**Kick-off: near-infrared wafer inspection microscope**

Wafer-bonding and packaging labs need to see marks, voids and cracks buried under silicon, which ordinary microscopes can't show. We will build an upright reflected-light microscope: eyepieces for the visible surface, a camera for the infrared image. Plan for 100 a year.

**Work**
- Wafers up to 200 mm, every point inside a 3 mm edge exclusion. They lie flat or on carriers up to 30 mm thick; total load 2.7 kg.
- Separate details 1.2 µm apart at 1100 nm, under up to 1 mm of silicon.
- An overview at least 4 mm wide in the eyepieces.
- Focus settable by hand to 2 µm.
- One hand pulls the stage out for loading or sends it across the wafer, then trims the position finely.
- Changing power, with the lighting aperture to suit, must not bring a hand over the wafer.
- Eye spacing from 55 to 68 mm.

**Interfaces**
- Camera: C-mount, 25.4 mm x 32 threads an inch, sensor 17.526 mm behind its seat, 0.5 kg, fed by USB.
- Two free objective places for customers' own lenses: 20.32 mm x 36 threads an inch, 45 mm from shoulder to focus.
- Mains 100-240 V through an IEC C14 inlet.

**Surroundings**
- Cleanroom bench 850 mm deep, stage travel included.
- At most 40 kg, for a two-person lift. It must not tip with the full load at any corner of travel.
- Nothing may shed onto the wafer. Outside surfaces are wiped with isopropanol.
- Electrical safety to IEC 61010-1.

**Money**
- Direct cost EUR 15,000, camera and optics included.
- Tooling for the whole product at most EUR 30,000.

Processes and suppliers are open.

## Design

**What the wafer and the wavelength demand**

1. **Aperture.** Resolution is 0.61 x wavelength / aperture. At 1.1 µm, an aperture of 0.45 gives 1.49 µm, which is too coarse; 0.70 gives 0.96 µm. So the top objective is 50x at 0.70. A 5x shows 23 / 5 = 4.6 mm in a 23 mm eyepiece field, and 10x and 20x fill the gap.

2. **Focus.** Depth of focus at 0.70 is about 1.1 / 0.70² = 2.2 µm. The fine knob should read in 1 µm steps.

3. **Silicon.** At these apertures its thickness spoils the image. The 20x and 50x get a collar that lifts one lens group by 0.8 mm for 0 to 1.2 mm of silicon.

**Which part moves to focus**

4. The stage moves, by 35 mm. Moving the nosepiece would be lighter, but a 30 mm carrier would shift the objective's pupil 30 mm from the image of the lighting aperture. With a moving stage, that distance never changes.

5. A rack (module 0.5) and a 20-tooth pinion give 31.4 mm a turn. The fine knob works through three 12:50 meshes and one 12:52 inside the right coarse knob: 313:1, or 0.1 mm a turn. Its 100 marks are 1 µm each. A 0.5 mm pitch screw would be five times coarser and need a second slide.

6. Two soft springs carry most of the stage's estimated 120 N. At 0.17 N/mm each, they lift 105 N at the top and 117 N at the bottom. The remainder keeps the gears on one flank. With 2.7 kg aboard the pinion holds (15 + 27) N x 5 mm = 0.21 Nm; without springs it would be 0.7 Nm.

**Crossing 200 mm, then trimming**

7. Two plates run on crossed roller guides, with 210 mm of travel in X and in Y. At the ends of travel the rails still overlap by 215 mm (Y) and 223 mm (X), more than their 210 and 220 mm cages. The column stands 275 mm behind the optical axis, 5 mm clear of the Y slide at full travel.

8. Friction wheels drive the plates: 50 mm a turn in X, 55 in Y. A screw's split nut can only re-engage thread to thread, and a rack tooth to tooth, so either would shift the stage. Motors would spend the cost target on a move the hand does well. A latching button in the grip draws a cable that takes both wheels off their tracks. Knobs, grip and drives hang below the wafer plane.

**One light path for two wavebands**

9. A 12 V 100 W halogen bulb covers the visible and 1100 nm. Separate LEDs would need a combiner. Two half mirrors, one for each band, share a carriage with 30 mm of travel.

10. The lamp house sits behind the column on a 6 mm phenolic insulator. Putting it in the base would save the 123 mm by which it projects, but add mirrors and heat beside the electronics. Depth is 760 mm with the stage fully forward, so the bench allows the simpler place.

11. A prism shuttle sends all light either to the eyes or to the camera. A 73 mm glass rod carries the camera's image 24.5 mm further, onto the sensor.

12. The eyepieces swing on a hinge with 42 mm arms. Sliding tubes would change the optical path with eye spacing.

**Changing power above a clean wafer**

13. A hand-turned nosepiece puts fingers over the wafer, so a gear motor turns it from keys on the front panel, and a stepper sets the iris. The turret has six seats and leans 15°, which lifts idle objectives away towards the column. The motor's dog leaves about 3° free each way, so a ball click, not the motor, sets the final place. A tray under the gear catches debris.

**A stand within 40 kg and the tooling limit**

14. Base and arm are hollow A356 castings with walls mostly 6 to 7 mm thick. In iron, the plain column shaft alone (3,000 mm² x 183 mm) would gain 2.5 kg, half of the 5 kg in hand. The base widens to 312 mm at the rear, for the electronics and for widely spaced feet.

15. The tooling limit rules out die casting and moulds for large covers. Sand patterns and powder printing fit 100 a year.

**How the pieces are made**

- Base, arm, head shell, stage carrier: sand-cast, milled, painted. They need 1° draft, 3 mm core radii and 3 mm of stock on machined faces.
- Stage plates: milled from aluminium tooling plate, which stays flat; each pair of rail seats lies on one side, for one set-up.
- Sheet-metal covers and brackets: laser-cut, bent where needed.
- Front panel, its cap, drive cover, tray and blanks: sintered PA12.
- Knobs, lens cells and eyepiece tubes: turned aluminium or brass, black inside the optics.
- Turret: brass, its six seats drilled, faced and tapped on an angle plate. Its ring is hardened 420 steel, for the click ball.
- Focus output gear: 42CrMo4, because it takes a coarse knob's whole torque against a stop.
- Bought: roller guides, bearings, drive rollers, belt, motors, 12 V 150 W supply, mains parts, lamp, lenses, prisms, filters, camera, screws.

**Order of assembly**

1. Feet and focus block into the base; focus drive from the right, then knobs.
2. Focus slide, caged balance springs, carrier, front panel.
3. Arm on two dowels and four M8 screws; mains plate.
4. Illuminator units from above, then lamp house.
5. Nosepiece with objectives from the front; arm lid, rear cover, then the bottom cover with its electronics.
6. Stage, built aside, slid in and screwed from below; upper focus stop.
7. Head, set in 3 mm off centre and slid under two lugs; eyepieces; camera.

**Check against the brief**

- 200 mm wafer: met if it is centred within 1.5 mm. The tightest side reaches 98.5 mm from the glass's centre; 97 is needed. Stops that centre it aren't in the model yet; the glass or the wafer holder must get them.
- 30 mm carriers: met, 35 mm stroke.
- 2.7 kg load: focus torque 0.21 Nm; holding to be tested.
- 1.2 µm under 1 mm of silicon: 0.96 µm by calculation, collar to 1.2 mm; to be tested, as lens tolerances are not included.
- 4 mm overview: met, 4.6 mm. The hinge bores dim its very edge to about two thirds, by estimate.
- 2 µm focus: 1 µm marks; to be tested.
- One-handed stage: long moves to be tested, fine trim not met. Trimming is delicate at 50x: one degree of the X knob is 0.14 mm of a 0.46 mm field. That is the price of fast knobs; both must be geared down before release, as the freed stage makes the long moves.
- Power change away from the wafer: met, by keys. The collars for silicon thickness are still turned by hand, above the wafer. This stays open: the buyer must say whether they can be set before loading; if not, they need a remote drive.
- Eye spacing: met, 50 to 76 mm.
- Camera and two free objective seats: met, with a C-mount of 25.4 mm x 32 threads an inch, and seats of 20.32 mm x 36, 45 mm from focus.
- C14 inlet and 100-240 V: met by the bought inlet and supply. IEC 61010-1: to be tested.
- Bench depth: met, 760 mm.
- Mass: 35 kg estimated; to be weighed.
- Tipping: to be tested. A centred 2.7 kg load gets 45 mm outside the line of the feet, or 1.2 Nm. The upper stage plate, which travels with it, adds to this; the stand's righting moment about that line has to be worked out first.
- Shedding and wiping: to be tested. The guides have no seals, though they lie below the wafer.
- Cost and tooling: not costed. Sand casting, printing and the hand-moved stage serve them.

Hazard: the bare lamp hood may reach 70 °C, behind the column, and burn a hand reaching round. Before release it needs a vented guard that is safe to touch; 90 mm of bench depth is free for it. The model doesn't yet have this guard, the geared-down stage knobs or the stops that centre the wafer.

Other trade-offs: cut edges of the base and arm need deburring by hand. The selector stem and the density filter's rod must be unscrewed before the optics lift out.

design.py (build123d, millimetres) builds the pieces and their assembly, and ends with product, the parts list, where each made piece names the folder of its shop programs. Its other words: bodies: what moves as one, the first standing still; joins: how the copies of a body hold; joints: a tree, each at 0 in the pose drawn; stops: copies that meet at the end of a range; loops: pins that close a linkage; couples: gears, screws, belts and cables; followers: pushed along until they touch; springs: their two ends; cables: drawn only; order: each copy with the way it comes from, and how far; show: about six seconds of the product at work; along: threaded on before the wire is fixed; carries: the load of its use; yearly: how many are made in a year; spec: the ratings, loads, sizes and flows of such a product; drives: what moves each axis; tools: tool points with their payload; harnesses: wires and cables with their ends, holds and runs, cut to length. Part 1 of 10:

FILE: design.py
"""Near-infrared wafer inspection microscope. The optical axis is the z axis; the operator sits at -y."""

from functools import cache
from math import acos, asin, atan2, copysign, cos, degrees, hypot, pi, radians, sin, sqrt, tan

from build123d import *


UP, DOWN, LEFT, RIGHT, FRONT, BACK = (0, 0, 1), (0, 0, -1), (-1, 0, 0), (1, 0, 0), (0, -1, 0), (0, 1, 0)
CUT = Mode.SUBTRACT


def facing(at, way, x=None):
    """A place whose z axis points along way."""
    return Location(Plane(at, x_dir=x, z_dir=way))


def polar(radius, angle):
    return radius * cos(radians(angle)), radius * sin(radians(angle))


def about(width, middle=0):
    return middle - width / 2, middle + width / 2


def row(count, pitch, middle=0):
    return [middle + (k - (count - 1) / 2) * pitch for k in range(count)]


def spot(frame, *at):
    """A point of a frame, in the machine's coordinates."""
    return tuple((frame * Pos(*at)).position) if at else tuple(frame.position)


def heading(frame, way=UP):
    """A direction of a frame, in the machine's coordinates."""
    return tuple(Vector(spot(frame, *way)) - frame.position)


def meshed(phase, teeth, mate_teeth, toward):
    """The angle of a tooth of the mate that lies at the angle toward from a gear with a tooth at phase."""
    return toward + 180 + 180 / mate_teeth - (phase - toward) * teeth / mate_teeth


class Lens:
    """A lens or cemented group: its diameter, the clear diameters of its front and back, the height of its first vertex, and then radius, thickness, glass, radius and so on.
    A radius is positive if its centre lies above it. A hollow face has a flat land outside its clear diameter."""

    def __init__(self, d, front_d, back_d, z, *surfaces):
        self.d, self.front_d, self.back_d, self.surfaces = d, front_d, back_d, surfaces
        self.low, self.high = z, z + sum(surfaces[1::3])
        self.front_arc, self.back_arc = (d if surfaces[0] > 0 else front_d), (d if surfaces[-1] < 0 else back_d)
        self.seat, self.rim = self.front(front_d), self.back(self.back_arc)

    @staticmethod
    def sag(radius, d):
        return radius - copysign(sqrt(radius**2 - d**2 / 4), radius)

    def front(self, d):
        return self.low + self.sag(self.surfaces[0], d)

    def back(self, d):
        return self.high + self.sag(self.surfaces[-1], d)


# ---------------------------------------------------------------- fits

RUN = 0.04  # comes off a shaft that turns or slides
TIGHT, PIN_TIGHT = 0.03, 0.02  # the interference of a press fit, and of one on a 2 mm pin
BOND = 0.05  # play of a seat that is glued
GAP = 0.2  # round a cover in its rebate
WAVE_T = 0.5  # a wave washer as fitted
CAP_PLAY, BARB = 0.25, 0.6  # snap-in caps: round the tongue, and the catch, whose back slopes at 45 degrees to pull out
FLUTE_CUTTER, FLUTE_DEPTH = 4, 0.4  # the grip of knobs and rings
BACKLASH = 0.08  # modules, off each gear's teeth
RUN_OUT = 1  # the groove in which a fine inside thread ends
DRAFT, CAST_R, ROOT_R, CAST_STOCK = 1, 3, 2.2, 3  # sand castings: degrees from the parting, inside corners, roots of pads and ribs, what the mill takes off

# ---------------------------------------------------------------- stand

STAND = Location()
FRAME_W, WALL, EDGE_R = 138, 7, 3
SIDE = FRAME_W / 2
FOOT_H, FOOT_W, FRONT_FOOT_L, WING_FOOT_L = 3, 14, 106, 63
FLOOR_Z, TOE_Z, BASE_Z, COLUMN_Z = 15, 31, 123, 140
BASE_FRONT, BASE_BOW, BASE_CORNER = -158, 230, 8
PANEL_BACK, PANEL_WALL, BULKHEAD_Y = -78, 3, -97
PANEL_HEEL_R = 1.5  # the corner of its seat
COLUMN_Y = (275, 365)
WELL_W, WELL_Y, WELL_FLOOR_Z = 114, (-88, 61), 12
WELL_MOUTH, WELL_MOUTH_Z, WELL_PADS = (about(WELL_W), WELL_Y, 4), BASE_Z - 20, (about(WELL_W - 4), (WELL_Y[0] + 5, WELL_Y[1] - 5), 10)
RIB_Z, CROSS_RIB_Y, CROSS_RIB_Z, RIB_T = 58, 205, 96, 6
COLUMN_WAY = about(64), (COLUMN_Y[0] + 18, COLUMN_Y[1] - 18), 10
DOWELS, DOWEL_D, DOWEL_L = [(x, 313) for x in about(96)], 6, 20  # locate the column
TOE_RECESS_Y, TOE_RECESS_Z = -135, 17
TOE_RECESS = [(-54, FOOT_H), (54, FOOT_H), (50, TOE_RECESS_Z, 2.5), (-50, TOE_RECESS_Z, 2.5)]
TOE_POCKETS = [(about(116), (-146, -121), 22, 5), ((22, 46), (-149, -121), 22, 5), ((-62, 16), (-128, BULKHEAD_Y - 2), 12, 10)]  # spans, floor and radius
WING_W, WING_WALL = 312, 6
WING_FRONT, WING_EAVE, WING_RIDGE, WING_TAIL_Z = 114, 89, (180, 110), 72  # fall behind the ridge
HATCH_W, HATCH_Y, HATCH_LAP, HATCH_Z, SHEET_T = 270, (142, 338), 11, 7, 1.5
HATCH_REBATE = about(HATCH_W + 2 * HATCH_LAP), (HATCH_Y[0] - HATCH_LAP, HATCH_Y[1] + HATCH_LAP), 6
FRONT_FOOT = Pos(0, TOE_RECESS_Y + FOOT_W / 2, 0)
WING_FEET = [Pos(x, y, 0) for x in (-116, 116) for y in (WING_FRONT + 9, COLUMN_Y[1] - 9)]
CHASSIS = Pos(0, sum(HATCH_Y) / 2, HATCH_Z - SHEET_T)
SUPPLY, SUPPLY_SIZE = CHASSIS * Pos(45, 0, SHEET_T), (97, 159, 30)
TERMINAL_PITCH, TERMINAL_Y, TERMINAL_Z = 9.5, 7 - SUPPLY_SIZE[1] / 2, 20  # along x: +V, +V, -V, -V, earth, N, L
STANDOFF_H, BOARD_T, BOARD_R = 8, 1.6, 2
CONTROLLER, CONTROLLER_SIZE = CHASSIS * Pos(-72, 0, STANDOFF_H), (100, 140)
CONTROLLER_HOLES = [(x, y) for x in about(CONTROLLER_SIZE[0] - 10) for y in about(CONTROLLER_SIZE[1] - 10)]
MAINS_PAD, MAINS_T, MAINS_SIZE = 3, 2, (140, 58)
MAINS = facing((WING_W / 2 + MAINS_PAD + MAINS_T, 188, 36), RIGHT, BACK)
FUSE_AT, SWITCH_AT, INLET_AT, EARTH_AT = (-46, 2), (-16, 9), (26, 2), (-3, -8)  # inlet and earth stud
FUSE_TABS, SWITCH_TABS, INLET_PINS = about(6), about(7), [(-7, -2), (0, 2), (7, -2)]
MAINS_WINDOW = about(MAINS_SIZE[0] - 22), (-16, 23), 5
EARTH_STUD, EARTH_STUD_L, EARTH_NUT_H, EARTH_WASHER_T = MAINS * facing((*EARTH_AT, 0), DOWN, RIGHT), 16, 3.2, 0.8
SPOT_X, SPOT_D = SIDE - 1.5, 56  # the sides are spot-faced under the focus rings and the stop lug
FRAME_EARTH = Pos((HATCH_W + HATCH_LAP) / 2, 262, FLOOR_Z)
EARTH_NUTS = [seat * Pos(0, 0, EARTH_WASHER_T + k * (EARTH_NUT_H + EARTH_WASHER_T)) for seat, count in ((EARTH_STUD * Pos(0, 0, MAINS_T), 3), (FRAME_EARTH, 2)) for k in range(count)]
CABLE_WAY, CABLE_WAY_D = (-52, 42), 18

ARM_Z = (323, 406)
ARM_FRONT, ARM_LEAN, ARM_BOW, ARM_CORNER = -63, 12, 160, 12
ARM_SHOULDER_Y = 265
ARM_FLOOR_Z, ARM_LEDGE_Z, ARM_MOUTH_W, ARM_FOOT_T = 330, 394.5, 100, 15
THROAT = [(120, ARM_Z[0]), (COLUMN_Y[0], 306.5)]  # the arm's underside sweeps down into the column
THROAT_R = 31
KEEL_W, KEEL_NOSE_Y, KEEL_LINE = 104, 83, [(97, 286.5), (193, 280), (280, 265)]
LID_W, LID_Y, LID_T = 128, (-52, 260), 6
ARM_LID, LID_R, KEY_WAY = Pos(0, 0, ARM_Z[1] - LID_T), 6, 5.5
ARM_MOUTH = about(ARM_MOUTH_W), (LID_Y[0] + 10, LID_Y[1] - 3), 8
NOSE_PAD_W, NOSE_PAD_Y, KEEL_MOUTH, PINION_WAY = 84, (-20, 55), (about(63), (70, 122), 5), (about(36), (0, 115), 5)
LID_PLUG_AT, LID_PLUG_D = (42, 249), 14
REAR_COVER, REAR_COVER_SIZE = facing((0, COLUMN_Y[1] + 3, 228), BACK, LEFT), (112, 140)
REAR_WINDOW = about(REAR_COVER_SIZE[0] - 22), about(REAR_COVER_SIZE[1] - 22), 8
LAMP_OUTLET, OUTLET_THREAD, OUTLET_H, LAMP_PLUG_L = REAR_COVER * Pos(0, -18, SHEET_T), 16, 14, 44
OUTLET_DEPTH, OUTLET_CUPS = 14, 6
USB_SOCKET, USB_SOCKET_L = REAR_COVER * Pos(0, -44, 0), 26

# ---------------------------------------------------------------- front panel

PANEL = Pos(0, BASE_FRONT, TOE_Z)
PANEL_H = BASE_Z - TOE_Z
CAP_W, CAP_H, CAP_SETBACK = 125, 31.5, 5
PANEL_CAP = PANEL * Pos(0, CAP_SETBACK, PANEL_H)
KEYS = {"objective forward": (-35, 66.5), "objective back": (-35, 50.5), "aperture close": (25.5, 58), "aperture open": (41.5, 58)}
KEY_D, KEY_TRAVEL, KEY_BOARD_Y = 11, 0.5, 15
KEY_PLACES = [PANEL * facing((x, KEY_BOARD_Y, z), FRONT, RIGHT) for x, z in KEYS.values()]
KEY_BOARD, KEY_BOARD_SIZE = PANEL * facing((0, KEY_BOARD_Y + BOARD_T, 56), FRONT, RIGHT), (108, 48)
KEY_BOARD_HOLES = [(x, y) for x in about(96) for y in about(38)]
DIMMER, DIMMER_BRACKET_T, POT_LUGS_R, POT_SHAFT_D = Pos(34, -139, TOE_Z), 2, 14, 6
DIMMER_WHEEL, DIMMER_WHEEL_D, DIMMER_WHEEL_Z, DIMMER_WINDOW = DIMMER * Rot(0, 0, -102), 36, (6.5, 16.5), (29, 12)

# ---------------------------------------------------------------- focus drive

FOCUS_RANGE = (-32, 3)
FOCUS_Y, FOCUS_Z = -45, 65
FOCUS = facing((0, FOCUS_Y, FOCUS_Z), RIGHT, BACK)
FOCUS_LEFT = FOCUS * Rot(0, 180, 0)
RING_D, RING_Z, RING_CUTTER = 51, (69.5, 83), 12
SLEEVE_PITCH, TENSION_RANGE = 1, (-120, 0)
COARSE_D, COARSE_Z, COARSE_BORE, COARSE_FACE_T, COARSE_CUTTER = 57, (83.5, 114), 49, 4, 6
FINE_D, FINE_Z, FINE_DISH, FINE_BORE_L = 30, (114.5, 133.5), (20, 0.5), 12
FINE_TICKS, TICK_CUTTER, TICK_DEPTH = 100, 1, 0.05  # 0.001 mm of focus each
# The inside of the drive
SLEEVE_D, SLEEVE_BORE, SLEEVE_THREAD, TUBE_D, FINE_SHAFT_D, OUTPUT_SEAT_D, OUTPUT_FLATS = 16, 12, 18, 6, 3, 10, 8.5
HUB_Z, OUTPUT_Z, TUBE_ARM_Z, TUBE_ARM_R = (84, 90), (90.5, 93), (93.1, 94.6), 17
CLAMP_D, CLAMP_Z, CLAMP_SLIT, CLAMP_HINGE, CLAMP_PLAY = 22, (97, 106), 2, 4, 0.02
HUB_FLATS_Z = (-CLAMP_Z[1], 2 - HUB_Z[1])
SLEEVE_FLANGE_T, FRICTION_T, TUBE_WALL, TUBE_FLATS, FLAT_DEPTH = 1.5, 2, 1.4, 5, 0.3
SLEEVE_THREAD_Z, SLEEVE_FLANGE_Z, SLEEVE_WINDOW_X, SLEEVE_FLAT_X = (RING_Z[0] - 1, RING_Z[1] - 1.5), HUB_Z[1] - SLEEVE_FLANGE_T, 3.5, 8
PINION_END, PINION_NECK_D, PINION_NECK_L, PINION_FACE, PINION_BORE = -88.9, 8.6, 44, 12, 6.35
SLEEVE_SEATS, SLEEVE_SEAT_L = about(50), 8  # flats for the set screws, where the pinion shaft is relieved
PINION_RELIEF_D, PINION_RELIEF_L = 11.5, 74
RACK_MODULE, RACK_PINION, RACK_W, RACK_Z = 0.5, 20, 10, (-11, 45)  # 31.4 mm a turn of the coarse knobs
SHIM_T = 0.2  # chosen to set the mesh
FOCUS_PER_DEGREE = pi * RACK_MODULE * RACK_PINION / 360
TRAIN_MODULE, TRAIN_PINION, TRAIN_WHEEL, TRAIN_OUTPUT, TRAIN_SHIFT = 0.4, 12, 50, 52, 0.3  # 313 : 1, 0.1 mm a turn of the fine knobs
TRAIN_PINION_L, TRAIN_WHEEL_T, TRAIN_SEAT_D, TRAIN_PIN_D, TRAIN_PIN_L = 4.5, 2, 3.5, 2, 13
TRAIN_LEVELS, TRAIN_BORE = (96.5, 93.5, 90.5), TRAIN_PIN_D + 0.1
INPUT_Z = about(5, TRAIN_LEVELS[0] + TRAIN_PINION_L + 2)
TRAIN_CENTRES = TRAIN_MODULE * (TRAIN_PINION + TRAIN_WHEEL) / 2
OUTPUT_CENTRES = TRAIN_MODULE * (TRAIN_PINION + TRAIN_OUTPUT) / 2
IDLER_R = 13.4
TRAIN_AT = [
    polar(TRAIN_CENTRES, 180 - degrees(acos(IDLER_R / 2 / TRAIN_CENTRES))),
    polar(IDLER_R, 180),
    polar(OUTPUT_CENTRES, 180 + degrees(acos((IDLER_R**2 + OUTPUT_CENTRES**2 - TRAIN_CENTRES**2) / (2 * IDLER_R * OUTPUT_CENTRES)))),
]
TRAIN_PHASES = [0]  # worked back from the output gear to the input gear
for _a, _b, _teeth in zip([(0, 0), *TRAIN_AT[::-1]], [*TRAIN_AT[::-1], (0, 0)], [TRAIN_OUTPUT] + [TRAIN_WHEEL] * 3):
    TRAIN_PHASES.insert(0, meshed(TRAIN_PHASES[0], _teeth, TRAIN_PINION, degrees(atan2(_b[1] - _a[1], _b[0] - _a[0]))) % 360)
TRAIN = [FOCUS * Pos(*at, z) * Rot(0, 0, phase) for at, z, phase in zip(TRAIN_AT, TRAIN_LEVELS, TRAIN_PHASES[1:])]

# Crossed roller guides: width of the pair, height, roller, length, cage, screw, holes, their pitch, their distance from the middle, depth of the head's seat
Z_GUIDE = dict(w=22, h=11, roller=4, length=120, cage=84, screw=4, holes=3, pitch=40, line=6.5, seat=5)
Y_GUIDE = dict(w=18, h=8, roller=3, length=320, cage=210, screw=3, holes=6, pitch=50, line=5.5, seat=4)
X_GUIDE = dict(w=18, h=8, roller=3, length=340, cage=220, screw=3, holes=7, pitch=50, line=5.5, seat=4)
RAIL_GAP, RAIL_RELIEF = 1.4, 0.5

CARRIER_Z, CARRIER_T, CARRIER_W, CARRIER_Y = 192, 12, 144, (-112, 80)
# The vertical guide
BLOCK = Pos(0, FOCUS_Y, FLOOR_Z)
BLOCK_W, BLOCK_Y, BLOCK_H, BLOCK_SILL = 94, (-17, 33), 140, 2
SLIDE_Y, Z_GUIDE_X, Z_RAIL_LIFT = (12, 49), 29, 5
SLIDE_Z = FLOOR_Z + BLOCK_SILL - FOCUS_RANGE[0]
SLIDE = Pos(0, FOCUS_Y, SLIDE_Z)
RACK = Pos(0, FOCUS_Y, FOCUS_Z)
RACK_SHIM = RACK * facing((0, SLIDE_Y[0], 0), FRONT, RIGHT)
Z_MOVING = [facing((s * Z_GUIDE_X, FOCUS_Y + BLOCK_Y[1], SLIDE_Z + Z_RAIL_LIFT + Z_GUIDE["length"] / 2), FRONT, (0, 0, s)) for s in (-1, 1)]
Z_FIXED = [Pos(0, 0, sum(FOCUS_RANGE) / 2 - Z_RAIL_LIFT) * place * Rot(0, 0, 180) for place in Z_MOVING]
BALANCERS = [Pos(x, 30, FLOOR_Z) for x in about(54)]
# Two soft springs lift 105 N of the stage's 120 N at the top and 117 N at the bottom; the rest keeps the rack and the gears on one flank. Their nuts add or take 5 N.
BALANCE_D, BALANCE_WIRE, BALANCE_COILS, BALANCE_FREE, BALANCE_SEAT = 22, 1.6, 46, 468, 3
GUIDE_D, GUIDE_H, GUIDE_STUD, GUIDE_PITCH, GUIDE_THREAD_L = 17, 91, (6, 10), 1, 36
SPRING_NUT_D, SPRING_NUT_H, SPRING_NUT_Z = 28, 5, 15  # KM3
CUP_L, CUP_BORE, CUP_FLOOR, CUP_BOLT_D, CUP_BOLT_L, CUP_BOLT_THREAD = 47, 11, 3, 6, 50, (5, 9.5)
BALANCE_Z = SPRING_NUT_Z + SPRING_NUT_H, CARRIER_Z - FLOOR_Z
BALANCE_L = BALANCE_Z[1] - BALANCE_Z[0]

CARRIER = Pos(0, 0, CARRIER_Z)
SKIRT_W, SKIRT_Y, SKIRT_H, SKIRT_WALL = 111, (-85, 60), 73, 6.5  # at its root
APRON, APRON_SIZE, APRON_WINDOW = facing((0, SKIRT_Y[0], 170), FRONT, RIGHT), (95, 31, 2), (about(74), about(20), 5)
CARRIER_PADS = about(88), (FOCUS_Y, 46), 8
STOP_AT, STOP_ROD_D, STOP_SHANK_D, STOP_ROD_END, STOP_THREAD_L, STOP_STUD = (-93, 62), 6, 7, 78, 63, (4, 7)
STOP_LUG_Z, STOP_LUG_H, STOP_LUG_HEEL, STOP_NUT_D, STOP_NUT_H, STOP_NUT_CUTTER = 107.5, 10, 2.5, 21.5, 6, 8
STOP_LUG = Pos(*STOP_AT, STOP_LUG_Z)
LUG_SEAT = (STOP_AT[1] - 9, STOP_AT[1] + 31), (STOP_LUG_Z - STOP_LUG_HEEL - 1.5, STOP_LUG_Z + STOP_LUG_H + 1.5), 5
STOP_NUT = Pos(*STOP_AT, STOP_LUG_Z - FOCUS_RANGE[1] - STOP_NUT_H)

# ---------------------------------------------------------------- stage (heights from the underside of its base plate)

STAGE_Z = CARRIER_Z + CARRIER_T
STAGE = Pos(0, 0, STAGE_Z)
STOP_ROD = STAGE * Pos(*STOP_AT)
X_RANGE, Y_RANGE = (-117, 93), (-105, 105)
LOWER_W, LOWER_D, LOWER_T = 276, 320, 10.5
MIDDLE_X, MIDDLE_D, MIDDLE_Z, MIDDLE_R = (-152, 212), 330, (12.5, 21), 0.5
UPPER_X, UPPER_D, UPPER_Z, UPPER_CHAMFER = (-145, 221), 305, (22, 33), 0.4
WING_X, WING_BACK, WING_BEVEL = 373, -28, (318, -134)  # the top plate's extension
Y_GUIDE_X, Y_GUIDE_Z = 140, MIDDLE_Z[0] - Y_GUIDE["h"]
Y_LIP_X, Y_LIP_Z, Y_SHOULDER_T, LOCK_PIN_AT = Y_GUIDE_X + Y_GUIDE["w"] / 2, Y_GUIDE_Z + 1, 3.5, (-38, 18)
Y_SHOULDER_Z = Y_GUIDE_Z + 3
X_GUIDE_Y, X_GUIDE_Z, X_GUIDE_AT = UPPER_D / 2, 18.5, 40
Y_FIXED = [STAGE * Pos(s * Y_GUIDE_X, 0, Y_GUIDE_Z) * Rot(0, 0, s * 90) for s in (-1, 1)]
Y_MOVING = [place * Rot(0, 0, 180) for place in Y_FIXED]
X_FIXED = [STAGE * Pos(X_GUIDE_AT, s * X_GUIDE_Y, X_GUIDE_Z) * Rot(0, 0, 90 - s * 90) for s in (-1, 1)]
X_MOVING = [place * Rot(0, 0, 180) for place in X_FIXED]
GLASS_AT, GLASS_SIZE, GLASS_R, GLASS_PROUD, GLASS_LEDGE = (18.5, -3), (200, 192, 5), 8, 1, 8
GLASS_Z = UPPER_Z[1] + GLASS_PROUD - GLASS_SIZE[2]
FINGER_RECESS_Z, CAGE_WAY_Z = UPPER_Z[1] - 2.5, X_GUIDE_Z + X_GUIDE["h"] - 1
LIGHT_SLOTS, LIGHT_SLOT_W = row(4, 50, 25), 30
END_PIN_D, END_PIN_L, BUFFER_D, BUFFER_H, X_PIN_AT, Y_PIN_AT = 8, 16, 24, 6, (30, 125, 13), (-105, 0, 1)  # they stop the freed stage from 0.5 m/s
CLUTCH_LID, CLUTCH_LID_SIZE = STAGE * Pos(345.5, -66, UPPER_Z[1] - SHEET_T), (49, 66)
GRIP_AT, GRIP_D, GRIP_L, GRIP_BORE, GRIP_BORE_L = (351, -68), 28, 128, 16, 118
GRIP = STAGE * Pos(*GRIP_AT, UPPER_Z[0])
BUTTON_DROP, BUTTON_D, BUTTON_THREAD, BUTTON_SEAT_D, CLUTCH_TRAVEL = 109.5, 7, 10, 14, 6
BUTTON = GRIP * facing((0, 2 - GRIP_D / 2, -BUTTON_DROP), FRONT, RIGHT)
KNOB_AT = (201, -125)
KNOBS = STAGE * Pos(*KNOB_AT)
BOX_X, BOX_Y, BOX_Z, BOX_WALL = (-52, 11), (-40, 140), (-17, 3.5), 2  # from the knobs' axis
Y_TUBE_D, Y_KNOB_Z, X_KNOB_Z, X_KNOB_FLOOR = 12, (-79.5, -50), (-96, -80), 2
KNOB_FLUTES, KNOB_CUTTER, KNOB_FLUTE_DEPTH = 16, 6, 0.7
# The friction drives and their clutch
STEM_D, STEM_BORES, STEM_THREAD, STEM_PITCH, X_SHAFT_D = 8, (5.3, 5), 10, 0.75, 4
STEM_Z, STEM_BUSH_D, STEM_BUSH_L = (X_KNOB_Z[1] + 0.1, MIDDLE_Z[0]), 5.5, 6  # wrapped bushes to ISO 3547
STEM_SEATS = [(z, z + STEM_BUSH_L + 1) for z in (STEM_Z[0], STEM_Z[1] - STEM_BUSH_L - 1)]
X_WHEEL_D, Y_WHEEL_D, WHEEL_T, X_WHEEL_Z, Y_WHEEL_Z = 16, 28, 3, 23.7, 0.2
Y_WHEEL_AT = (LOWER_W / 2 + Y_WHEEL_D / 2 - KNOB_AT[0], 75.4)  # a belt of 116 teeth is taut
Y_WHEEL = KNOBS * Pos(*Y_WHEEL_AT)
SWING_Z, SWING_RANGE, BELT_Z, BELT_T = (-7, -1), (0, 2.8), (-12.2, -9.2), 0.6
SWING_ROOF, SWING_PLAY = SWING_Z[1] + 0.05, 0.2  # end play of the swing arm, which is faced on both sides, and of the pulley in it
SWING_FLOOR = SWING_ROOF - (SWING_Z[1] - SWING_Z[0]) - SWING_PLAY
BELT_PITCH, BELT_GROOVE, TUBE_TEETH, PULLEY_TEETH = 2, (1.2, 0.75), 20, 32  # GT2; width and depth of a groove
TUBE_PULLEY_D, PULLEY_D = (round(teeth * BELT_PITCH / pi - 0.51, 2) for teeth in (TUBE_TEETH, PULLEY_TEETH))
PULLEY_Z, PULLEY_JOURNAL, PULLEY_SHOULDER = (BELT_Z[0] - GAP, BELT_Z[1] + GAP), 5, SWING_Z[0] - SWING_PLAY
CLIP_D, CLIP_T, CLIP_ROOT, CLIP_GROOVE_W, CLIP_ROOM = 11, 0.8, 7.6, 0.9, 15  # DIN 471 for a shaft of 8
CLIPS_Z = (Y_KNOB_Z[0] + 1.2, SWING_FLOOR - CLIP_T)  # one carries the Y tube, one the swing arm
CLIP_GROOVES = [((z, z + CLIP_GROOVE_W), CLIP_ROOT) for z in CLIPS_Z]
Y_TUBE_Z = (CLIPS_Z[0] + CLIP_T + 0.05, CLIPS_Z[1] - 0.1)
# The bar is a lever about its first stud. It presses on the X wheel with 9 to 17 N, and the swing arm on the Y wheel with 17 N.
BAR_X, BAR_W, BAR_Z, BAR_SPRING_X = (-133, 356), 18, (24, 27), 332
BAR_Y = KNOB_AT[1] + X_WHEEL_D / 2 + BAR_W / 2
BAR = STAGE * Pos(0, BAR_Y, BAR_Z[0])
BAR_STUDS, BAR_STUD_D, BAR_STUD_THREAD, BAR_STUD_SLOT, STUD_WAY = (-125, 90, 300), 4, (3, 3.5), (1, 0.9), 4.6
BAR_ROOF, BAR_PIVOT = BAR_Z[1] + 0.05, BAR * Pos(BAR_STUDS[0], 0)
BAR_PLAY = 0.3  # end play of the bar, which keeps the thickness of its sheet
BAR_FLOOR = BAR_ROOF - (BAR_Z[1] - BAR_Z[0]) - BAR_PLAY
BAR_STUD_PLACES = [STAGE * Pos(x, BAR_Y, BAR_ROOF) for x in BAR_STUDS]
BAR_TAKE_UP, BAR_LIFT = 1.5, 2.7  # at its free end: how far it can follow the wheel, and be drawn off it
BAR_LEVER = GRIP_AT[0] - BAR_STUDS[0]
LIFT_ROLLER, LIFT_ROLLER_Z, LIFT_POST_D, LIFT_POST_SEAT, LIFT_GAP = (7, 3, 3), 23.5, 5, 4, 0.2  # ball bearing 683
LIFT_ROLLER_SEAT = LIFT_ROLLER[1] + 0.005  # k5
LIFT_POST_AT = (-44, X_WHEEL_D / 2 + BAR_W + LIFT_GAP + LIFT_ROLLER[0] / 2)
LIFT_WAY_D, LIFT_WAY_AT = 10, spot(Rot(0, 0, -SWING_RANGE[1] / 2), *LIFT_POST_AT)[:2]
CLUTCH_SPRING_D, CLUTCH_SPRING_WIRE, CLUTCH_SPRING_COILS, CLUTCH_SPRING_FREE, CLUTCH_SPRING_L = 6, 0.6, 16, 37, 20  # 9 N
SWING_SPRING_WIRE = 0.7  # stronger, as the Y wheel's own pull eases it off its track in one direction
BAR_SPRING = STAGE * facing((BAR_SPRING_X, BAR_Y + BAR_W / 2, sum(BAR_Z) / 2), BACK, UP)
SWING_SEAT, SWING_STUD_AT, SPRING_TONGUE_L, SPRING_PIN = (-26, Y_WHEEL_AT[1]), (-34.5, 53), 14, (3, 20)
SWING_SPRING = KNOBS * facing((*SWING_SEAT, sum(SWING_Z) / 2), RIGHT, UP)
SWING_STUD = KNOBS * Pos(*SWING_STUD_AT, SWING_ROOF)
SHEAVE_D, SHEAVE_T, SHEAVE_GROOVE, SHEAVE_HUB_D, SHEAVE_PIN_D, SHEAVE_PIN_L = 12, 3, 1.2, 6, 3, 26
SHEAVE = GRIP * facing((0, 0, -3), RIGHT, BACK)
CRANK_NOSE, CRANK_NOSE_D, CRANK_EYE, CRANK_EYE_D, CRANK_T, CRANK_SPACER_L, CRANK_RANGE = (-2.5, -13), 4, (-5.5, 1.2), 1.2, 2, 6, (0, 27)  # 10 to 17 N on the button
CRANK = GRIP * facing((0, 0, -CRANK_NOSE[1] - BUTTON_DROP), RIGHT, BACK)

# ---------------------------------------------------------------- illuminator (from where its axis meets the optical axis)

LIGHT_Z = 365
LIGHT = Pos(0, 0, LIGHT_Z)
BED = ARM_FLOOR_Z - LIGHT_Z
INSERT_W = ARM_MOUTH_W - 2
WINDOW_SIZE, WINDOW_Y, WINDOW_Z, WINDOW_BROW = (50, 24), -67.5, 6.5, 28
SELECTOR_PANEL = LIGHT * facing((0, WINDOW_Y, WINDOW_Z), FRONT, RIGHT)
SELECTOR_TRAVEL, SELECTOR_Z, SELECTOR_STEM_D, SELECTOR_WAY = 30, 4.5, 5, 6
SELECTOR_STUD, SELECTOR_SEAT_D, SELECTOR_SEAT = (3, 6), 4, 4.5
MIRROR_CARRIAGE = LIGHT * Pos(-SELECTOR_TRAVEL / 2, 0, 0)
SELECTOR = MIRROR_CARRIAGE * facing((0, WINDOW_Y - SHEET_T - 0.5, SELECTOR_Z), FRONT, RIGHT)
CARRIAGE_W, CARRIAGE_FRONT, MIRROR_SIZE, BEAM_D = 60, -30, (26, 36, 1.1), 22
SELECTOR_STEM = MIRROR_CARRIAGE * facing((0, CARRIAGE_FRONT, SELECTOR_Z), FRONT, RIGHT)
CHEEK_X = (CARRIAGE_W + SELECTOR_TRAVEL) / 2
MIRRORS = [MIRROR_CARRIAGE * Pos(x, 0, 0) * Rot(45, 0, 0) for x in about(SELECTOR_TRAVEL)]
MIRROR_PROUD, MIRROR_RELIEF, RETAINER_T, RETAINER_LAP = 0.3, 3, 0.3, 1.5
FINGER_W, FINGERS_Y, SPINE_W = 4, about(45), 3
RETAINER = MIRROR_CARRIAGE * Rot(45, 0, 0) * facing((0, 0, MIRROR_PROUD), DOWN, RIGHT)
ABSORBER_D, ABSORBER_T, ABSORBER_TILT = 22, 2, 10  # what the black glass still mirrors leaves 20 degrees off the axis, six times the field's angle
ABSORBERS = [MIRROR_CARRIAGE * Pos(x, -17, 1) * Rot(-90 - ABSORBER_TILT, 0, 0) for x in about(SELECTOR_TRAVEL)]
GUIDE_ROD_D, MIRROR_RODS = 5, [(-24, -12), (-24, 13)]
ND_Y, ND_Z, ND_SIZE = 29.5, -16.5, (28, 8)
ND_GUIDE_Z = 15  # a third rod holds the ND slider down on its detent
FRAME_RODS = [*MIRROR_RODS, (ND_Y, ND_GUIDE_Z)]
ND_TRAVEL = CHEEK_X - ND_SIZE[0] / 2
ND_SLIDER = LIGHT * Pos(0, ND_Y, 0)
ND_ROD = ND_SLIDER * facing((ND_SIZE[0] / 2, 0, ND_Z), RIGHT)
PULL_ROD_D, PULL_THREAD, PULL_THREAD_L = 4, 3, 6
ND_STOP_Z = SIDE - ND_SIZE[0] / 2
# Pull rods: diameter, and the span and diameter of the knob
PULL_RODS = {"ND": (PULL_ROD_D - RUN, (ND_STOP_Z + 7, ND_STOP_Z + 19), 8), "Filter": (5, (51, 62.5), 8), "Path": (PULL_ROD_D, (46.5, 63.5), 7)}
SIDE_PLATE_Y, SIDE_PLATE_SIZE = 123.5, (154, 42, 2)
SIDE_PLATE = LIGHT * facing((SIDE - SIDE_PLATE_SIZE[2], SIDE_PLATE_Y, 0), RIGHT, BACK)
SLOTS_Y, SLOT_SIZE = (60, 79, 97), (8, 33)
SLIDER_WINDOW = (SLOTS_Y[0] - 5.5, SLOTS_Y[2] + 5.5), about(SLOT_SIZE[1] + 5, LIGHT_Z), 2
FILTER_X, FILTER_PITCH, FILTER_HOLES, FILTER_D, FILTER_T, FILTER_PIN_X = (-13, 83), 24, 3, 20, 2, 62
FILTER_TRAVEL = FILTER_PITCH * (FILTER_HOLES - 1)
FILTER_SLIDER = LIGHT * Pos(0, SLOTS_Y[0], 0)
FILTER_ROD = FILTER_SLIDER * facing((FILTER_X[1], 0, 0), RIGHT)
GUIDE_Y, GUIDE_TOE, GUIDE_LID_T = (50, 107), 10, 2
GUIDE_LID = LIGHT * Pos(0, 0, SLOT_SIZE[1] / 2)
SLOT_BLANKS = [LIGHT * facing((SIDE, y, 0), RIGHT, BACK) for y in SLOTS_Y[1:]]
ANALYSER_AT, ANALYSER_SLOT = (2, 393.5), (34, 8)
ANALYSER_BLANKS = [facing((s * SIDE, *ANALYSER_AT), (s, 0, 0), (0, s, 0)) for s in (-1, 1)]
# Lenses, aperture stop and lamp house
LENS_D, LENS_EDGE, LENS_RING_D, LENS_RING_T, HOLDER_W, HOLDER_T, HOLDER_FOOT = 30, 4, 32, 3, 42, 12, 6
RING_SLOT = 1.5, 0.8
# Collector and relay image the filament on the iris; the pupil lens images both, 1.1 times as large, in the objective.
RELAY, PUPIL_LENS = (LIGHT * facing((0, y, 0), FRONT, RIGHT) for y in (240, GUIDE_Y[0] - 2))
# The field stop's edge lies at the focus of the pupil lens, and lights a field of 25.8 for the eyepieces' 23.
LIGHT_STOP, LIGHT_STOP_D, LIGHT_STOP_Z, LIGHT_STOP_BORE = LIGHT * facing((0, GUIDE_Y[1], 0), BACK), 8.5, (-4, 5.5), 16
IRIS_Y, IRIS_D, IRIS_BEAM_D, IRIS_HOLDER_T, CENTRING_Z, CENTRING_PLAY = 180, 60, 17, 10, 15, 1
IRIS = LIGHT * facing((0, IRIS_Y, 0), FRONT, RIGHT)
IRIS_CONE_D, IRIS_CONE_TAPER = 42, 2  # at its middle, where the centring screws bear and draw the case onto its holder
IRIS_CASE_Z, IRIS_PLATE_D, IRIS_PLATE_T, IRIS_BOLT_R, IRIS_PIN_D = (IRIS_HOLDER_T / 2, 13), 63, 2, 27.5, 3
IRIS_PLATE = IRIS * Pos(0, 0, IRIS_CASE_Z[1])
IRIS_RING_D, IRIS_HUB_D, IRIS_SPIGOT_D, IRIS_RANGE = 50, 30, 20, (-9, 15)  # the opening goes from 16 to 2
LEAF_COUNT, LEAF_T, LEAF_STEP, LEAF_R, LEAF_SPAN = 8, 0.1, 0.12, (8, 16), (15, 120)
LEAF_ROOM_D, LEAF_ROOM_Z, LEAF_LAND_D, LEAF_RELIEF = 48, (9, 10), 32, 0.4
LEAF_PIVOT_R, LEAF_ARM, LEAF_ARM_ANGLE, LEAF_SWING = 18, 8, 80, 11
LEAF_PIN_D, LEAF_PIN_L, RIVET_D, RIVET_HEAD = 2, 2.5, 1.2, (2, 0.3)
LEAF_SECTORS = [IRIS * Rot(0, 0, k * 360 / LEAF_COUNT) for k in range(LEAF_COUNT)]
LEAVES = [place * Pos(LEAF_PIVOT_R, 0, z - LEAF_T / 2) * Rot(0, 0, LEAF_SWING) for place, z in zip(LEAF_SECTORS, row(LEAF_COUNT, LEAF_STEP, sum(LEAF_ROOM_Z) / 2))]
LEAF_PINS = [leaf * pin for leaf in LEAVES for pin in (STAND, facing((*polar(LEAF_ARM, LEAF_ARM_ANGLE), LEAF_T), DOWN))]
DRIVE_PIN_AT = spot(Pos(LEAF_PIVOT_R, 0), *polar(LEAF_ARM, LEAF_ARM_ANGLE + LEAF_SWING))[:2]
CAM_SLOT_ANGLE, CAM_SLOT_SPAN = 89, (-5, 3.1)
IRIS_MODULE, IRIS_TEETH, IRIS_PINION, IRIS_GEAR_Z, IRIS_MOTOR_ANGLE = 0.5, 128, 36, (17, 20), 210
IRIS_CENTRES = IRIS_MODULE * (IRIS_TEETH + IRIS_PINION) / 2
IRIS_MOTOR = IRIS_PLATE * Rot(0, 0, IRIS_MOTOR_ANGLE) * Pos(IRIS_CENTRES, 0)
IRIS_DRIVER = IRIS * Pos(*polar(IRIS_CENTRES, IRIS_MOTOR_ANGLE), IRIS_GEAR_Z[0]) * Rot(0, 0, meshed(0, IRIS_TEETH, IRIS_PINION, IRIS_MOTOR_ANGLE) + 90)
NEMA_W, NEMA_L, NEMA_HOLES, NEMA_PILOT, NEMA_SHAFT = 20, 30, 16, 15, 4  # NEMA 8
MAGNET_D, MAGNET_H, IRIS_SENSOR_ANGLE, IRIS_SENSOR_D, IRIS_SENSOR_L = 2, 2, 135, 3, 22
IRIS_MAGNET = IRIS * Pos(*polar(IRIS_BOLT_R, IRIS_SENSOR_ANGLE - IRIS_RANGE[0]), IRIS_GEAR_Z[0])
IRIS_SENSOR = IRIS * facing((*polar(IRIS_BOLT_R, IRIS_SENSOR_ANGLE), IRIS_GEAR_Z[0] - 1), DOWN, RIGHT)
PORT_Y, PORT_D, PORT_SPIGOT, PORT_SPIGOT_L, PORT_KEY_DEPTH, INSULATOR_T = (285, 372), 60, 44, 14, 3, 6
PORT = LIGHT * facing((0, PORT_Y[0], 0), BACK, LEFT)
PORT_L = PORT_Y[1] - PORT_Y[0]
PORT_GROOVES = [(about(3, z), PORT_D - 14) for z in row(3, 6, PORT_L - 24)]
COLLECTOR = PORT * Pos(0, 0, PORT_L - LENS_EDGE - LENS_RING_T - 1)
LAMP = LIGHT * Pos(0, PORT_Y[1] + INSULATOR_T, 0)
LAMP_W, LAMP_L, LAMP_Z, LAMP_END_T, LAMP_FLOOR_T, LAMP_R, HOOD_T = 106, 110, (-50, 62), 8, 3, 10, 1
HOOD_VENTS, VENT_W, ROOF_VENT_X, SIDE_VENT_Z = row(9, 9, LAMP_L / 2), 3.5, about(68), (22, 44)
BAFFLE_W, BAFFLE_Y, BAFFLE_Z, BAFFLE_TAB, BAFFLE_R = 84, about(84, LAMP_L / 2), (12, 50), (60, 34), 1.5
BULB_Y, BULB_CENTRE, BULB_PINS, SOCKET_D = 28, 24, 6.35, 17
LAMP_BACK = LAMP * Pos(0, LAMP_L - LAMP_END_T, 0)
SOCKET = LAMP * Pos(0, BULB_Y, LAMP_Z[0])
REFLECTOR = LAMP_BACK * facing((0, 0, 0), FRONT)
LAMP_GLAND, GLAND_THREAD, GLAND_H = LAMP * facing((0, 82, LAMP_Z[0] - LAMP_FLOOR_T), DOWN, RIGHT), 12, 19

# ---------------------------------------------------------------- nosepiece

PARFOCAL = 45
SEAT_Z = STAGE_Z + UPPER_Z[1] + GLASS_PROUD + FOCUS_RANGE[1] + PARFOCAL
NOSE_Z, SHROUD_Y, SHROUD_D, SHROUD_TAPER, BOSS_D, BOSS_H = 320, 30, 130, 9, 92, 16
NOSE = Pos(0, 0, NOSE_Z)
DOVETAIL_W, DOVETAIL_H, DOVETAIL_ROOF, DOVETAIL_ANGLE, DOVETAIL_Y = 52, 6, 6.3, 60, (-36, 45)
DOVETAIL_NECK = DOVETAIL_W - 2 * DOVETAIL_H / tan(radians(DOVETAIL_ANGLE))
DOVETAIL_RUN_OUT = about(DOVETAIL_W + 8), (DOVETAIL_Y[1] - 10, DOVETAIL_Y[1]), 3  # the cutter ends in it, and the dovetail stops on its back wall
TURRET_TILT, SEAT_R, SEAT_COUNT = 15, 30.5, 6
TURRET = Pos(0, 0, SEAT_Z) * Rot(TURRET_TILT, 0, 0) * Pos(0, SEAT_R, 0)
SEATS = [TURRET * Rot(0, 0, k * 360 / SEAT_COUNT) * Pos(0, -SEAT_R, 0) * Rot(-TURRET_TILT, 0, 0) for k in range(SEAT_COUNT)]
RMS_D, RMS_PITCH, RMS_L = 20.32, 25.4 / 36, 4.5  # objective thread, ISO 8038
SEAT_THREAD_L, SEAT_FACE_D = 9, 28
RIM_Z, RIM_R, SHROUD_R, BOSS_R = 2.5, 2.5, 2, 1
# The turret's gear, bearings and motor
TURRET_MODULE, TURRET_TEETH, TURRET_PINION, TURRET_GEAR_Z = 1, 104, 30, (5, 10)
TURRET_ROOF = TURRET_GEAR_Z[1] + 0.5
TURRET_BEARING, TURRET_BEARINGS_Z, BEARING_SHOULDER, BEARING_BOND = (10, 19, 5), (-2, 5), 12.5, 0.02
SPINDLE_D, SPINDLE_HEAD_D, SPINDLE_LEAD, SPINDLE_THREAD, SPINDLE_THREAD_Z = TURRET_BEARING[0] - 0.01, 18, 0.7, 6, (13, 21)  # g5: the inner rings slide
PILOT_BORES = (TURRET_BEARING[0] - GAP, SPINDLE_THREAD_Z[0]), (TURRET_BEARING[0], SPINDLE_THREAD_Z[0] - 0.55)  # counterbored, and reamed H7 for the spindle
# A wave spring under the lower inner ring loads the two bearings against each other with 80 N, at 27 N/mm.
THRUST_RING_H, PRELOAD_D, PRELOAD_L = 1.5, 15, 3
PRELOAD_Z = TURRET_BEARINGS_Z[0] - THRUST_RING_H - PRELOAD_L
TURRET_ROOM, PINION_ROOM = (TURRET_MODULE * teeth + 4 for teeth in (TURRET_TEETH, TURRET_PINION))
TURRET_MOTOR_Y = TURRET_MODULE * (TURRET_TEETH + TURRET_PINION) / 2
TURRET_MOTOR = TURRET * Pos(0, TURRET_MOTOR_Y, 0)
TURRET_DRIVER = TURRET_MOTOR * Pos(0, 0, TURRET_GEAR_Z[0]) * Rot(0, 0, meshed(0, TURRET_TEETH, TURRET_PINION, 90))
TURRET_SPIGOT = 81
DOG_D, DOG_W, DOG_WAY, DOG_Z, DOG_RUN = 6, 4.5, 6.5, 3, [(0, y) for y in about(11)]  # free for 10 degrees each way, or 3 of the turret
TRAY_D, TRAY_BORE, TRAY_T, TRAY_LIP, TRAY_EARS = 109.6, 94, 1.5, (1.2, 0.5), [polar(56.5, a) for a in (-25, 25, 155, 205)]
MOTOR_BOX_W, MOTOR_BOX_Y, MOTOR_BOX_DROP = 60, (55, 80), 36
# One Hall switch finds each of the six places, the other the first
SENSOR_ANGLE, SENSOR_R, SENSOR_BOARD_SIZE, SENSOR_BOARD_T, SENSOR_GAP = 30, 42, (18, 28), 1, 2.2
SENSOR_BOARD = TURRET * Rot(0, 0, SENSOR_ANGLE) * facing((SENSOR_R, 0, TURRET_GEAR_Z[1] + SENSOR_GAP), DOWN, RIGHT)
SENSOR_BOARD_HOLES, PLACE_HALL_AT, HOME_HALL_AT, SENSOR_PADS_AT = [(-4.5, y) for y in about(21)], (6, 0), (0, 6), (-3.5, 0)
SENSOR_POCKET, SENSOR_WAY_D = (*(about(side + 1) for side in SENSOR_BOARD_SIZE), 3), 12
TURRET_MAGNETS = [
    TURRET * Rot(0, 0, k * 360 / SEAT_COUNT) * TURRET.inverse() * SENSOR_BOARD * Pos(*at, SENSOR_GAP)
    for at, count in ((PLACE_HALL_AT, SEAT_COUNT), (HOME_HALL_AT, 1)) for k in range(count)
]
LEAD_GROOVE, LEAD_GROOVE_W, LEAD_GROOVE_DEPTH = [(33, 43), (41, 66), (28, 83), (28, 94)], 5, 2.8
IN_GROOVE = [spot(NOSE, *at, -LEAD_GROOVE_DEPTH / 2) for at in (LEAD_GROOVE[1], (LEAD_GROOVE[2][0], 87))]
PRISM_SLOT, PRISM_SLOT_SIZE, PRISM_SLOT_X, PRISM_SLOT_R = NOSE * Rot(0, 0, -45), (28, 12), (-13, 43), 4
SLOT_CLAMP = PRISM_SLOT * facing((14.5, 0.1 - PRISM_SLOT_SIZE[0] / 2, -8.5), FRONT)
SLIDER_GRIP_W, SLOT_CLAMP_THREAD, SLOT_CLAMP_SEAT = 32, (2, 14), 7
# Objectives: seat and working distance
OBJECTIVES = {"5x": (5, 19.5), "10x": (0, 12.2), "20x": (1, 7.5), "50x": (4, 2.8)}  # 50x
CORRECTED, SPARE_SEATS = ("20x", "50x"), (2, 3)
BARRELS = {power: SEATS[seat] for power, (seat, *_) in OBJECTIVES.items()}
BARREL_D, CORRECTED_D, JACKET_L, COLLAR_D, COLLAR_Z, COLLAR_RANGE, COLLAR_CUTTER = 25, 27, 15, 31, (-23, -15.05), (-45, 45), 2
SCALE_D, SCALE_Z, SCALE_TICKS, SCALE_TICK_L = 28.5, -30.5, 13, 2  # 0.1 mm of silicon each
# The inside of the objectives
NECK_D, COLLAR_BORE, REAR_BORE, FRONT_RELIEF = 22.5, 23.5, 16.9, 12
CELL_D, CELL_H, CELL_LIP, LOCK_RING_D, LOCK_RING_BORE, LOCK_RING_H, SPACER_H, PUPIL_D = 16, 6, 0.55, 17.5, 14.6, 3, 2, 13.2

# The groups, from the front. They give f 40, 20, 10 and 4 at apertures of 0.15, 0.30, 0.45 and 0.70, each in focus 45 below its shoulder.
# Their pupils lie 10, 18, 10 and 7 below it, near the image of the iris. At 1100 nm the wavefront is good to 0.04 waves rms, at every setting of a collar.
PRESCRIPTIONS = {
    "5x": {
        "Front lens 5x": Lens(11, 10.2, 10.2, -25.37, 16.91, 2.2, "N-SF6", -33.4),
        "Lens 5x A": Lens(10, 9.2, 7.4, -22.97, 8.95, 3.2, "N-PK52A", -17.14, 1, "N-SF57", 11.2),
        "Lens 5x B": Lens(7, 6, 5.5, -12.87, 33.6, 1, "N-LASF44", 6.16),
        "Lens 5x C": Lens(13.5, 10, 13, -5.07, 639, 1, "N-KZFS4", 12.8, 4.6, "N-PK52A", -7.81, 3, "N-SF57", -9.75),
    },
    "10x": {
        "Front lens 10x": Lens(11, 10.2, 10.4, -32.08, 13.78, 3.6, "N-PK52A", -10.9),
        "Lens 10x A": Lens(10, 9.3, 9.3, -28.28, 15.06, 1.8, "N-PK52A", -92.1),
        "Lens 10x B": Lens(11, 8.5, 10.2, -24.38, -7.03, 4, "N-KZFS4", 10.89, 6, "N-PK52A", -8.6),
        "Lens 10x C": Lens(10, 9.2, 8.3, -14.18, 9.33, 1.1, "N-FK5", 5.6),
        "Lens 10x D": Lens(14, 9.8, 13, -3.88, -7.47, 6, "N-PK52A", -8.71),
    },
    "20x": {
        "Front lens 20x": Lens(11, 9, 10.4, -36.63, -44.4, 3.8, "N-PK52A", -7.98),
        "Lens 20x A": Lens(13, 11.2, 12, -32.63, 88.9, 1, "N-KZFS8", 10.21, 4.5, "N-PK52A", -16),
        "Correction lens 20x": Lens(13.5, 12.4, 12.4, -26.55, 22.3, 3.9, "N-PK52A", -12.05, 1.8, "N-SF57", -9.7, 1, "N-KZFS4", 149),
        "Lens 20x B": Lens(13, 12.3, 9.6, -10.93, 8.99, 5.3, "N-BK7", 6.83),
    },
    "50x": {
        "Front lens 50x": Lens(10.5, 7.2, 9.8, -40.85, -9.11, 3.9, "N-PSK53A", -5.76),
        "Lens 50x A": Lens(13, 11.8, 12.2, -36.75, -34.9, 2, "N-SF57", -13.33),
        "Lens 50x B": Lens(14, 13.1, 13, -34.15, 13.41, 6, "N-PK52A", -11.37, 1, "N-SF6", -18.32),
        "Correction lens 50x": Lens(13.5, 11.6, 10.4, -26.55, 31.1, 1, "N-SF57", 7.12, 5.6, "N-PK52A", -8.23, 1, "N-KZFS8", -25.2),
        "Lens 50x C": Lens(9.5, 8.7, 6.5, -8.75, 35.7, 5.6, "N-SF6", -8.6, 6, "N-LAK33B", 10.82),
    },
}
LENSES = {name: lens for groups in PRESCRIPTIONS.values() for name, lens in groups.items()}
CELL_LENSES = {power: [name for name in groups if name.startswith("Lens")] for power, groups in PRESCRIPTIONS.items()}
LOCK_THREAD_Z, SPACER_Z = -LOCK_RING_H - GAP, -LOCK_RING_H - CELL_H - SPACER_H
FLOATING_Z, FLOATING_BORE, FIXED_TOP, CAM_PIN_D, CAM_PIN_L, CAM_W = (-25.5, -16), 12.4, -28.2, 2, 7, 3
COLLAR_JOURNAL, CAM_Z, CAM_STROKE, CAM_TRAVEL = COLLAR_BORE - 3 * RUN, -18, 0.8, (-0.6, 0.6)  # the floating group rises by 0.8 for 1.2 of silicon
# The pin runs on the inner edge of the slot where it falls and on the outer edge where it rises, so the slot has two slopes.
CAMS = [Pos(0, 0, CAM_Z) * Rot(0, degrees(atan2(CAM_STROKE, d * sin(radians(COLLAR_RANGE[1])))), 0) for d in (CELL_D, COLLAR_JOURNAL)]
CAM_FLOOR = CELL_D / 2 * cos(radians(COLLAR_RANGE[1]) + asin(CAM_PIN_D / CELL_D))
CAM_PIN = facing((0, -FLOATING_BORE / 2, CAM_Z), FRONT)
COLLAR_KEYWAY = CAM_PIN_D + 0.05, FLOATING_BORE / 2 + CAM_PIN_L + GAP
CAM_SPRING_D, CAM_SPRING_WIRE, CAM_SPRING_COILS, CAM_SPRING_FREE, CAM_SPRING_L = 15, 0.6, 2.5, 11, SPACER_Z - FLOATING_Z[1]  # 1 N
CELL_Z = {}  # each cell reaches from under its lens to the next cell; the last one lies between spacer and lock ring
for _power, (*_front, _rear) in CELL_LENSES.items():
    _faces = [round(LENSES[name].seat - CELL_LIP, 1) for name in _front] + [FIXED_TOP if _power in CORRECTED else SPACER_Z]
    CELL_Z |= {**dict(zip(_front, zip(_faces, _faces[1:]))), _rear: (SPACER_Z + SPACER_H, -LOCK_RING_H)}
FRONT_GROUP_Z = {power: CELL_Z[names[0]][0] for power, names in CELL_LENSES.items()}
COLLARS = [BARRELS[power] for power in CORRECTED]

# ---------------------------------------------------------------- head and camera

HEAD = Pos(0, 0, ARM_Z[1])
HEAD_W, HEAD_TOP_W, HEAD_Y, HEAD_TOP_FRONT, HEAD_Z, HEAD_WALL = 124, 116, (-60, 62), -42, (1, 87), 4.5
HEAD_FLOOR_T, TOWER_D, TOWER_Z, TOWER_THREAD, TOWER_ROOF = 5, 60, 122.5, 36, 10
HEAD_FLOOR_X, HEAD_FLOOR_Y = about(HEAD_W - 7), (HEAD_Y[0] + 3.5, HEAD_Y[1] - 3.5)
RING_DOVETAIL_D, RING_LAND, RING_THREAD, DUST_WINDOW_T = 46, 1, 36, 1.5
RING_SLOPE = 1 / tan(radians(DOVETAIL_ANGLE))
RING_DOVETAIL_NECK = RING_DOVETAIL_D - 2 * (LID_T - RING_LAND) * RING_SLOPE
RING_SHIFT, RING_LUG_BORE, RING_LUG_GAP = 3, 41, (30, -9)  # the head goes in off centre and slides under two lugs; bore and place of the gap between these
DUST_WINDOW = HEAD * facing((0, 0, 2 - LID_T), DOWN)
TUBE_LENS = HEAD * Pos(0, 0, 3.2)
SHUTTLE_W, SHUTTLE_Y, SHUTTLE_Z, SHUTTLE_TRAVEL, POST_T = 32, (15, 44), (17, 47), 30, 6
SHUTTLE_RODS = [(27.5, 22), (37, 33)]
POST_X = (-(SHUTTLE_W + POST_T) / 2, (SHUTTLE_W + POST_T) / 2 + SHUTTLE_TRAVEL)
POSTS = [HEAD * Pos(x, 0, 0) for x in POST_X]
PATH_ROD_AT = (25, 41)
PATH_ROD = HEAD * facing((SHUTTLE_W / 2, *PATH_ROD_AT), RIGHT)
VIEW_ANGLE, EYE_SPACING, EYE_SPACING_RANGE, EYE_SWING = 30, 57, (50, 76), 42
BINO = Pos(0, -109, 494) * Rot(90 - VIEW_ANGLE, 0, 0)  # on the hinge, z toward the eyes
# The erecting prism, of index 1.569, stands where the binocular's axis meets the optical one. The beam runs round a triangle in it
# From the tube lens, the image in the eyepieces and the camera's sensor then both lie 200 away, as in air.
PRISM_Z = BINO.position.Z + BINO.position.Y * tan(radians(VIEW_ANGLE)) - ARM_Z[1]
PRISM_W, PRISM_LOOP, PRISM_EXIT, PRISM_H = 26, 25, 18.5, 31.5  # width, side of the triangle, way from there to the exit face, height
PRISM_TOE, PRISM_RIDGE = -PRISM_EXIT / cos(radians(VIEW_ANGLE)), PRISM_LOOP * cos(radians(VIEW_ANGLE))
EYE_AT = (EYE_SPACING / 2, -sqrt(EYE_SWING**2 - (EYE_SPACING / 2) ** 2))
EYE_ANGLE = degrees(atan2(EYE_AT[1], EYE_AT[0]))
EYE_RANGE, SPACING_TICKS = ([-degrees(acos(spacing / 2 / EYE_SWING)) - EYE_ANGLE for spacing in spacings] for spacings in (EYE_SPACING_RANGE, range(*EYE_SPACING_RANGE, 5)))
SPREAD_RANGE, PAIR_RANGE = [2 * swing for swing in EYE_RANGE], about(66)  # one housing against the other; both together, until one meets the arm
EYES = [BINO * Pos(s * EYE_AT[0], EYE_AT[1], 0) for s in (-1, 1)]
HEAD_FACE, HINGE_SEAT, HINGE_PLATE_D, HINGE_PLATE_T = -75, 1.5, 68, 3
HOUSING_Z = HEAD_FACE + HINGE_PLATE_T + 0.5
HOUSING_R, HOUSING_INNER, HOUSING_LID_T, LID_EDGE, CHIN, SPACING_INDEX = 27, 7, 10, 0.6, (20.5, 28.5), 164.5
